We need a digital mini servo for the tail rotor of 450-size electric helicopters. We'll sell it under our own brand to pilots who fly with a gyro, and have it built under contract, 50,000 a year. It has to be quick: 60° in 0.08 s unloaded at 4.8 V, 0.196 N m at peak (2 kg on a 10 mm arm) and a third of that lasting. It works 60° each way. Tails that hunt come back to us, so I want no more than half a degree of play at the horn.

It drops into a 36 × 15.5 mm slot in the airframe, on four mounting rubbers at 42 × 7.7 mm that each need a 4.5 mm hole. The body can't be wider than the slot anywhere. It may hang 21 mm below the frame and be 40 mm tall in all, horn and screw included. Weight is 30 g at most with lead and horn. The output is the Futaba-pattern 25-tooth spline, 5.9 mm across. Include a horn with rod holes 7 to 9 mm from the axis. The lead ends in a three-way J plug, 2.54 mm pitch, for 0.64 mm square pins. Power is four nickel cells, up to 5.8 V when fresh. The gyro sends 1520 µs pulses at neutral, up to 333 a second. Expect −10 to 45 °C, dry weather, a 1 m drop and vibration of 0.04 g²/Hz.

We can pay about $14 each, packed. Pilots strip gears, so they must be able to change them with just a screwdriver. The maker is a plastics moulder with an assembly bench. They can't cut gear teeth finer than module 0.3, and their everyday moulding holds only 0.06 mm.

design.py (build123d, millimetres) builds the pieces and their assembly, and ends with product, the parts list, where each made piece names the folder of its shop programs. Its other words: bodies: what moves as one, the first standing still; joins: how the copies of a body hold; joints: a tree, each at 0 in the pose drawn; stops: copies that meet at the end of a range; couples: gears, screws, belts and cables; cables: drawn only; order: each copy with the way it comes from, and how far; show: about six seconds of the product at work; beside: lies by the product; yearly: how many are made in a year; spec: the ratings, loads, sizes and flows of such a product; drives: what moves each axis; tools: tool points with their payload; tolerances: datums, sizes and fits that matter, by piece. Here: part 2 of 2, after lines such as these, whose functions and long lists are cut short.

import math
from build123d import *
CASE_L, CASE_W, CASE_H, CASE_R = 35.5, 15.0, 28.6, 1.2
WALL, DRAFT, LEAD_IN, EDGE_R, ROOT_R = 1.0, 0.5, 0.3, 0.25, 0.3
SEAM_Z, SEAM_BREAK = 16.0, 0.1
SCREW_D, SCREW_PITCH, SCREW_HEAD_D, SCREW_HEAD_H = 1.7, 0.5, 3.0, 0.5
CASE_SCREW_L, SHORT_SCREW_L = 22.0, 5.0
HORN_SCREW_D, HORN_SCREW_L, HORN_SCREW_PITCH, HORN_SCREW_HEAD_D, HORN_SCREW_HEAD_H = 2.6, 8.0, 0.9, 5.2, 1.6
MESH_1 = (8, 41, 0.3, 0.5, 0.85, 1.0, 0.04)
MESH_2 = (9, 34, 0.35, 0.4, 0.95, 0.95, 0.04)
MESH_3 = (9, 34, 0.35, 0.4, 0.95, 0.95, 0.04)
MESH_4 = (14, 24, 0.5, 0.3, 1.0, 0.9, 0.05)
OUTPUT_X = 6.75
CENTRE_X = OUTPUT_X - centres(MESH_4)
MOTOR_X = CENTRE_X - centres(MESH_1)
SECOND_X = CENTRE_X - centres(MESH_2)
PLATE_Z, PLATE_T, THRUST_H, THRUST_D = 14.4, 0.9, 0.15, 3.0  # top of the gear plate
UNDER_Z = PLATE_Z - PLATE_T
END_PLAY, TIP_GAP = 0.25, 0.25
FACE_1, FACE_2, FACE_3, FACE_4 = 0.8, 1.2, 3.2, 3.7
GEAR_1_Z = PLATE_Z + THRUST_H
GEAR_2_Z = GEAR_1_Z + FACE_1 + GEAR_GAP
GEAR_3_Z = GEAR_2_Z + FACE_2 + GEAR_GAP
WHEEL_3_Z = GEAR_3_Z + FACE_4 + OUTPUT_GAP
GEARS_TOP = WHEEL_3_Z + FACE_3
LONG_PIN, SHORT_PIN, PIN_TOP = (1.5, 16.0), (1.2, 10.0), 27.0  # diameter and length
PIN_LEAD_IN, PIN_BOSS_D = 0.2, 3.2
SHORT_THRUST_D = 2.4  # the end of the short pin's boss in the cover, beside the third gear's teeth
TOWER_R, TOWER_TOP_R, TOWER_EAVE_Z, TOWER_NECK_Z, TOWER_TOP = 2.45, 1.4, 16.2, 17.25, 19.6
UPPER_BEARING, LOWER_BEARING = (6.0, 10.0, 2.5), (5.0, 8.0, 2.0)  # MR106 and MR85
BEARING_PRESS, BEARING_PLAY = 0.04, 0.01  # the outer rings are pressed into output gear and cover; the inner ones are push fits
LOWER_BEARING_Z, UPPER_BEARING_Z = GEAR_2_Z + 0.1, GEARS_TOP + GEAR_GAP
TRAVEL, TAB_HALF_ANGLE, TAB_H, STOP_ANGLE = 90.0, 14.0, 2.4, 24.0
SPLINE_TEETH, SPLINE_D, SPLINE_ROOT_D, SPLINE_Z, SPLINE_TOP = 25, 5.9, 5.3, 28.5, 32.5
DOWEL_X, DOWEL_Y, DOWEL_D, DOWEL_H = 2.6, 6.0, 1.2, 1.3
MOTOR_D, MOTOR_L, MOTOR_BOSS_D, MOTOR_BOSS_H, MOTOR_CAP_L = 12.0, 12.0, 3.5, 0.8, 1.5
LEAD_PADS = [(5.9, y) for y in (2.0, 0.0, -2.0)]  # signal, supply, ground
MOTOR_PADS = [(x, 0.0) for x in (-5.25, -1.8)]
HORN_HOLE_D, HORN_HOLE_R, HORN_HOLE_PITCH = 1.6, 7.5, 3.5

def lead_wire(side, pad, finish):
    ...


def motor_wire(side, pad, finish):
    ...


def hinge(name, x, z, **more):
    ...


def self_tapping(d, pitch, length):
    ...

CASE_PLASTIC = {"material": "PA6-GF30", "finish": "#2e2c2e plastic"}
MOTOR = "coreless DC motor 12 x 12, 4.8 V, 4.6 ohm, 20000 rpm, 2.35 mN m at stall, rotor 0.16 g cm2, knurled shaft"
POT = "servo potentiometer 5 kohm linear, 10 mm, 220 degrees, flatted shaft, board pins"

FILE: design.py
UPPER, LOWER = "ball bearing MR106 6x10x2.5", "ball bearing MR85 5x8x2"
PLUG = "servo lead with Futaba J plug, 3 way 2.54 mm, gold crimp sockets, 4.8 V DC supply, 3 A"
SHORT_SCREW = {"bought": "thread-forming screw for plastics 1.7x5, low pan head, cross recess", "material": "steel", "finish": "zinc steel",
               "threads": self_tapping(SCREW_D, SCREW_PITCH, SHORT_SCREW_L)}
COMMANDED = 60.0  # degrees each way; the stops lie 30 beyond
STALL_TORQUE = 0.196
LASTING_TORQUE = round(STALL_TORQUE / 3, 3)  # 0.33 A, and 0.5 W in the winding
ROD_FORCE = round(1000 * STALL_TORQUE / HORN_HOLE_R)  # N, across the axis, in a hole of the horn
# Precision moulding, as for all fine gears: small bores take their size from ground core pins, and the moulds are cut steel-safe and tuned
BORE_BAND, PIN_SEAT_BAND, BEARING_BAND, AXIS_ZONE, HEIGHT_BAND = [-0.01, 0.01], [-0.005, 0.01], [-0.03, 0.03], 0.04, 0.05
ABOVE, BELOW = [0, 0, 1], [0, 0, -1]

product = {
    "name": "Mini digital tail-rotor servo",
    "yearly": 50000,
    "pieces": {
        "Bottom case": {"folder": "bottom_case", **CASE_PLASTIC},
        "Middle frame": {"folder": "middle_frame", **CASE_PLASTIC},
        "Top cover": {"folder": "top_cover", **CASE_PLASTIC},
        "Label": {"folder": "label", "material": "PET", "finish": "#1a2238 plastic"},
        "Motor pinion": {"folder": "motor_pinion", "material": "brass C360", "finish": "brass"},
        "First gear": {"folder": "first_gear", "material": "PA6", "finish": "white plastic"},
        "Second gear": {"folder": "second_gear", "material": "acetal (POM)", "finish": "white plastic"},
        "Third gear": {"folder": "third_gear", "material": "PA6-GF30", "finish": "white plastic"},
        "Output gear": {"folder": "output_gear", "material": "acetal (POM)", "finish": "white plastic"},
        "Control board": {"folder": "control_board", "material": "FR4", "finish": "green"},
        "Insulating pad": {"folder": "insulating_pad", "material": "foam", "finish": "dark grey foam"},
        "Lead grommet": {"folder": "lead_grommet", "material": "TPU", "finish": "black rubber"},
        "Horn": {"folder": "horn", "material": "PA6", "finish": "#2e2c2e plastic"},
        "Case screw": {"bought": "thread-forming screw for plastics 1.7x22, low pan head, cross recess", "material": "steel", "finish": "zinc steel", "threads": self_tapping(SCREW_D, SCREW_PITCH, CASE_SCREW_L)},
        "Potentiometer screw": SHORT_SCREW,
        "Board screw": SHORT_SCREW,
        "Horn screw": {"bought": "thread-forming screw for plastics 2.6x8, binding head, cross recess", "material": "steel", "finish": "blackened steel", "threads": self_tapping(HORN_SCREW_D, HORN_SCREW_PITCH, HORN_SCREW_L)},
        "Long gear pin": {"bought": "hardened and ground dowel pin 1.5 x 16", "material": "bearing steel 100Cr6", "finish": "steel"},
        "Short gear pin": {"bought": "hardened and ground dowel pin 1.2 x 10", "material": "bearing steel 100Cr6", "finish": "steel"},
        "Lower bearing inner ring": {"bought": LOWER, "material": "bearing steel 100Cr6", "finish": "steel", "grams": 0.1},
        "Lower bearing outer ring": {"bought": LOWER, "material": "bearing steel 100Cr6", "finish": "steel", "grams": 0.2},
        "Upper bearing inner ring": {"bought": UPPER, "material": "bearing steel 100Cr6", "finish": "steel", "grams": 0.17},
        "Upper bearing outer ring": {"bought": UPPER, "material": "bearing steel 100Cr6", "finish": "steel", "grams": 0.38},
        "Motor stator": {"bought": MOTOR, "material": "steel", "finish": "nickel steel", "grams": 6.6},
        "Motor end cap": {"bought": MOTOR, "material": "PBT-GF30", "finish": "black plastic", "grams": 0.4},
        "Motor rotor": {"bought": MOTOR, "material": "copper", "finish": "copper", "grams": 0.8},
        "Potentiometer body": {"bought": POT, "material": "PBT-GF30", "finish": "#23486e plastic", "grams": 1.2},
        "Potentiometer shaft": {"bought": POT, "material": "brass", "finish": "brass", "grams": 0.3},
        "Plug housing": {"bought": PLUG, "material": "PBT-GF30", "finish": "black plastic", "grams": 0.25},
        "Plug contact": {"bought": PLUG, "material": "phosphor bronze", "finish": "gold", "grams": 0.08},
    },
    "bodies": {
        "case": ["Bottom case-1"],
        "output": ["Output gear-1", "Lower bearing outer ring-1", "Upper bearing inner ring-1", "Potentiometer shaft-1"],
        "third gear": ["Third gear-1"],
        "second gear": ["Second gear-1"],
        "first gear": ["First gear-1"],
        "rotor": ["Motor rotor-1", "Motor pinion-1"],
    },
    "joins": [
        ["Motor pinion-1", "Motor rotor-1", "press"],
        ["Motor stator-1", "Middle frame-1", "glue"],
        ["Long gear pin-1", "Middle frame-1", "press"],
        ["Short gear pin-1", "Middle frame-1", "press"],
        ["Long gear pin-1", "Top cover-1", "press"],
        ["Short gear pin-1", "Top cover-1", "press"],
        ["Lower bearing outer ring-1", "Output gear-1", "press"],
        ["Upper bearing outer ring-1", "Top cover-1", "press"],
        ["Potentiometer body-1", "Control board-1", "solder"],
        ["Label-1", "Top cover-1", "glue"],
        ["Insulating pad-1", "Bottom case-1", "glue"],
    ],
    "joints": [
        hinge("output", OUTPUT_X, UPPER_BEARING_Z, range=[-TRAVEL, TRAVEL]),
        hinge("third gear", CENTRE_X, GEAR_3_Z),
        hinge("second gear", SECOND_X, WHEEL_3_Z),
        hinge("first gear", CENTRE_X, GEAR_1_Z),
        hinge("rotor", MOTOR_X, UNDER_Z),
    ],
    "stops": [{"joint": "output", "at": end, "between": ["Output gear-1", "Top cover-1"]} for end in (-TRAVEL, TRAVEL)],
    "couples": [
        {"follows": "third gear", "drive": "output", "ratio": -MESH_4[1] / MESH_4[0], "between": ["Third gear-1", "Output gear-1"]},
        {"follows": "second gear", "drive": "third gear", "ratio": -MESH_3[1] / MESH_3[0], "between": ["Second gear-1", "Third gear-1"]},
        {"follows": "first gear", "drive": "second gear", "ratio": -MESH_2[1] / MESH_2[0], "between": ["First gear-1", "Second gear-1"]},
        {"follows": "rotor", "drive": "first gear", "ratio": -MESH_1[1] / MESH_1[0], "between": ["Motor pinion-1", "First gear-1"]},
    ],
    # Through bridge, shunt and lead the motor draws 1.0 A at stall, which gives 0.20 N m. Unloaded the output reaches
    # 950 degrees a second with a time constant of 15 ms, so 60 degrees from rest take 0.078 s.
    # The controller caps the current at 1.0 A, allows that for 2 s, then holds it to that of the lasting torque.
    # It keeps every command within 60 degrees, so it never steers into the stops.
    "drives": [{"joint": "output", "by": ["Motor stator-1", "Motor rotor-1"], "rated": LASTING_TORQUE, "peak": STALL_TORQUE, "speed": 750, "brake": False}],
    "tools": [{"on": "Output gear-1", "at": [OUTPUT_X, 0, SPLINE_TOP], "payload_kg": 2.0}],
    # Supply: 4.8 V from the receiver (5.8 V from freshly charged cells), 1.0 A at stall, by the red and black wires of the lead to J1.
    # It feeds the bridge and, 0.3 V lower through the diode D2, the regulator U2, which takes 6 V or more.
    # 3.3 V rail, from U2: the controller U1 (10 mA) and the sensor (1 mA); it is also the reference of U1's ADC.
    # Motor: MOSFET bridge Q1 to Q4 (4 A, its upper gates switched by small transistors) with the shunt R7, by two wires from J2. Potentiometer: U1's 12-bit ADC, by its own three pins in J3.
    # Command: pulses of 1520 us at neutral, by the white wire to U1, through a resistor and a clamp to the 3.3 V rail. There is no brake and no stop button.
    "cables": [
        lead_wire(1, LEAD_PADS[0], "white plastic"),
        lead_wire(0, LEAD_PADS[1], "red plastic"),
        lead_wire(-1, LEAD_PADS[2], "black plastic"),
        motor_wire(-1, MOTOR_PADS[0], "red plastic"),
        motor_wire(1, MOTOR_PADS[1], "black plastic"),
    ],
    "order": [
        {"group": "motor", "steps": [
            {"put": ["Motor stator-1", "Motor end cap-1", "Motor rotor-1"]},
            {"put": ["Motor pinion-1"], "from": ABOVE, "travel": 5}]},
        {"group": "board", "steps": [
            {"put": ["Control board-1"]},
            {"put": ["Lead grommet-1"], "from": [1, 0, 0], "travel": 8}]},  # with its lead, which is soldered in, as are both motor wires; then it is tested
        {"group": "output shaft", "steps": [
            {"put": ["Output gear-1"]},
            {"put": ["Lower bearing inner ring-1", "Lower bearing outer ring-1"], "from": BELOW, "travel": 5}]},  # pressed by its outer ring
        {"group": "cover", "steps": [
            {"put": ["Top cover-1"]},
            {"put": ["Upper bearing inner ring-1", "Upper bearing outer ring-1"], "from": BELOW, "travel": 14}]},  # likewise, to 0.1 short of its shoulder
        {"group": "base", "steps": [
            {"put": ["Bottom case-1"]},
            {"put": ["Insulating pad-1"], "from": ABOVE, "travel": 5}]},
        {"group": "plug", "steps": [{"put": ["Plug housing-1", "Plug contact-1", "Plug contact-2", "Plug contact-3"]}]},
        {"put": ["Middle frame-1"]},
        {"put": ["Long gear pin-1", "Short gear pin-1"], "from": ABOVE, "travel": 12},  # pressed to the floors of their seats
        # The frame is turned over, and the bay is filled.
        {"put": ["@motor"], "from": BELOW, "travel": 18},
        {"put": ["Potentiometer body-1", "Potentiometer shaft-1"], "from": BELOW, "travel": 22},
        {"put": ["Potentiometer screw-1"], "from": BELOW, "travel": 15},
        {"put": ["@board"], "from": BELOW, "travel": 12},  # the grommet slides into its notch
        {"put": ["Board screw-1"], "from": BELOW, "travel": 12},  # then the sensor's pins and the motor's tabs are soldered, all from the open side
        # The frame is turned back; each gear drops straight onto its pin.
        {"put": ["First gear-1"], "from": ABOVE, "travel": 15},
        {"put": ["Second gear-1"], "from": ABOVE, "travel": 14},
        {"put": ["@output shaft"], "from": ABOVE, "travel": 12},  # the flat sets it to the potentiometer's middle
        {"put": ["Third gear-1"], "from": ABOVE, "travel": 16},
        {"put": ["@cover"], "from": ABOVE, "travel": 18},  # over greased teeth; its push fits hold it while the case is turned over
        {"put": ["@base"], "from": BELOW, "travel": 6},
        {"put": [f"Case screw-{n}" for n in (1, 2, 3, 4)], "from": BELOW, "travel": 24},
        {"put": ["Label-1"], "from": ABOVE, "travel": 3},
        {"put": ["@plug"], "from": ABOVE, "travel": 5},
        {"put": ["Horn-1", "Horn screw-1"], "from": ABOVE, "travel": 8},
    ],
    "show": [
        {"move": {"output": COMMANDED}, "seconds": 1},
        {"move": {"output": -COMMANDED}, "seconds": 1.5},
        {"move": {"output": 15}, "seconds": 0.7},
        {"move": {"output": -15}, "seconds": 0.4},
        {"move": {"output": COMMANDED}, "seconds": 1.2},
        {"move": {"output": 0}, "seconds": 1.2},
    ],
    "beside": ["Horn-1", "Horn screw-1"],
    "tolerances": {
        "Middle frame": {"datums": [[OUTPUT_X, (CASE_W - WALL) / 2, SEAM_Z], [CENTRE_X, 0, UNDER_Z]], "features": [
            {"at": [CENTRE_X, 0, UNDER_Z], "size": PIN_SEAT_BAND, "position": AXIS_ZONE},
            {"at": [SECOND_X, 0, TOWER_TOP - WALL], "size": PIN_SEAT_BAND, "position": AXIS_ZONE},
            {"at": [MOTOR_X, 0, PLATE_Z - PLATE_T / 2], "d": MOTOR_BOSS_D, "size": BORE_BAND, "position": AXIS_ZONE},
            {"at": [OUTPUT_X + (LOWER_BEARING[0] - BEARING_PLAY) / 2, 0, LOWER_BEARING_Z + 1], "size": BORE_BAND, "position": AXIS_ZONE},
            {"at": [DOWEL_X, DOWEL_Y, SEAM_Z - DOWEL_H / 2], "size": BORE_BAND, "position": AXIS_ZONE},
            {"at": [CENTRE_X, THRUST_D / 2 - 0.2, GEAR_1_Z], "place": HEIGHT_BAND},
            {"at": [SECOND_X, TOWER_TOP_R - 0.2, TOWER_TOP], "place": HEIGHT_BAND}]},
        "Top cover": {"datums": [[OUTPUT_X, (CASE_W - WALL) / 2, SEAM_Z], [DOWEL_X + DOWEL_D / 2, DOWEL_Y, SEAM_Z - DOWEL_H / 2]], "features": [
            *[{"at": [DOWEL_X + DOWEL_D / 2, y, SEAM_Z - DOWEL_H / 2], "size": BORE_BAND, "position": AXIS_ZONE} for y in (DOWEL_Y, -DOWEL_Y)],
            *[{"at": [x, 0, PIN_TOP - WALL], "size": PIN_SEAT_BAND, "position": AXIS_ZONE} for x in (CENTRE_X, SECOND_X)],
            *[{"at": [x, d / 2 - 0.2, GEARS_TOP + END_PLAY], "place": HEIGHT_BAND} for x, d in ((CENTRE_X, PIN_BOSS_D), (SECOND_X, SHORT_THRUST_D))],
            {"at": [OUTPUT_X + (UPPER_BEARING[1] - BEARING_PRESS) / 2, 0, UPPER_BEARING_Z + 1.5], "size": BORE_BAND, "position": AXIS_ZONE}]},
        "First gear": {"datums": [[THRUST_D, 0, 0]], "features": [
            {"at": [0, 0, FACE_1], "size": BORE_BAND},
            {"at": [WALL, 0, GEAR_3_Z - GEAR_1_Z], "place": HEIGHT_BAND}]},
        "Second gear": {"datums": [[WALL, 0, TOWER_TOP - GEAR_2_Z]], "features": [
            {"at": [0, 0, WHEEL_3_Z - GEAR_2_Z], "size": BORE_BAND},
            {"at": [WALL, 0, GEARS_TOP - GEAR_2_Z], "place": HEIGHT_BAND}]},
        "Third gear": {"datums": [[THRUST_D / 2, 0, 0]], "features": [
            {"at": [0, 0, FACE_4], "size": BORE_BAND},
            {"at": [THRUST_D / 2, 0, GEARS_TOP - GEAR_3_Z], "place": HEIGHT_BAND}]},
        "Output gear": {"features": [
            {"at": [(LOWER_BEARING[1] - BEARING_PRESS) / 2, 0, 1], "size": BEARING_BAND},
            {"at": [(UPPER_BEARING[0] - BEARING_PLAY) / 2, 0, UPPER_BEARING_Z - LOWER_BEARING_Z + 1], "size": BORE_BAND}]},
    },
    "spec": {"grams": 26, "volts": 4.8, "watts": 4.8,  # at stall
             "use": "model helicopter", "celsius": [-10, 45], "drop_mm": 1000, "g2_per_hz": 0.04,
             "loads": [{"joint": "output", "newton_metres": STALL_TORQUE},
                       {"on": "Output gear-1", "newtons": ROD_FORCE, "way": [0, 1, 0], "at": [OUTPUT_X, 0, SPLINE_TOP]}]},
}
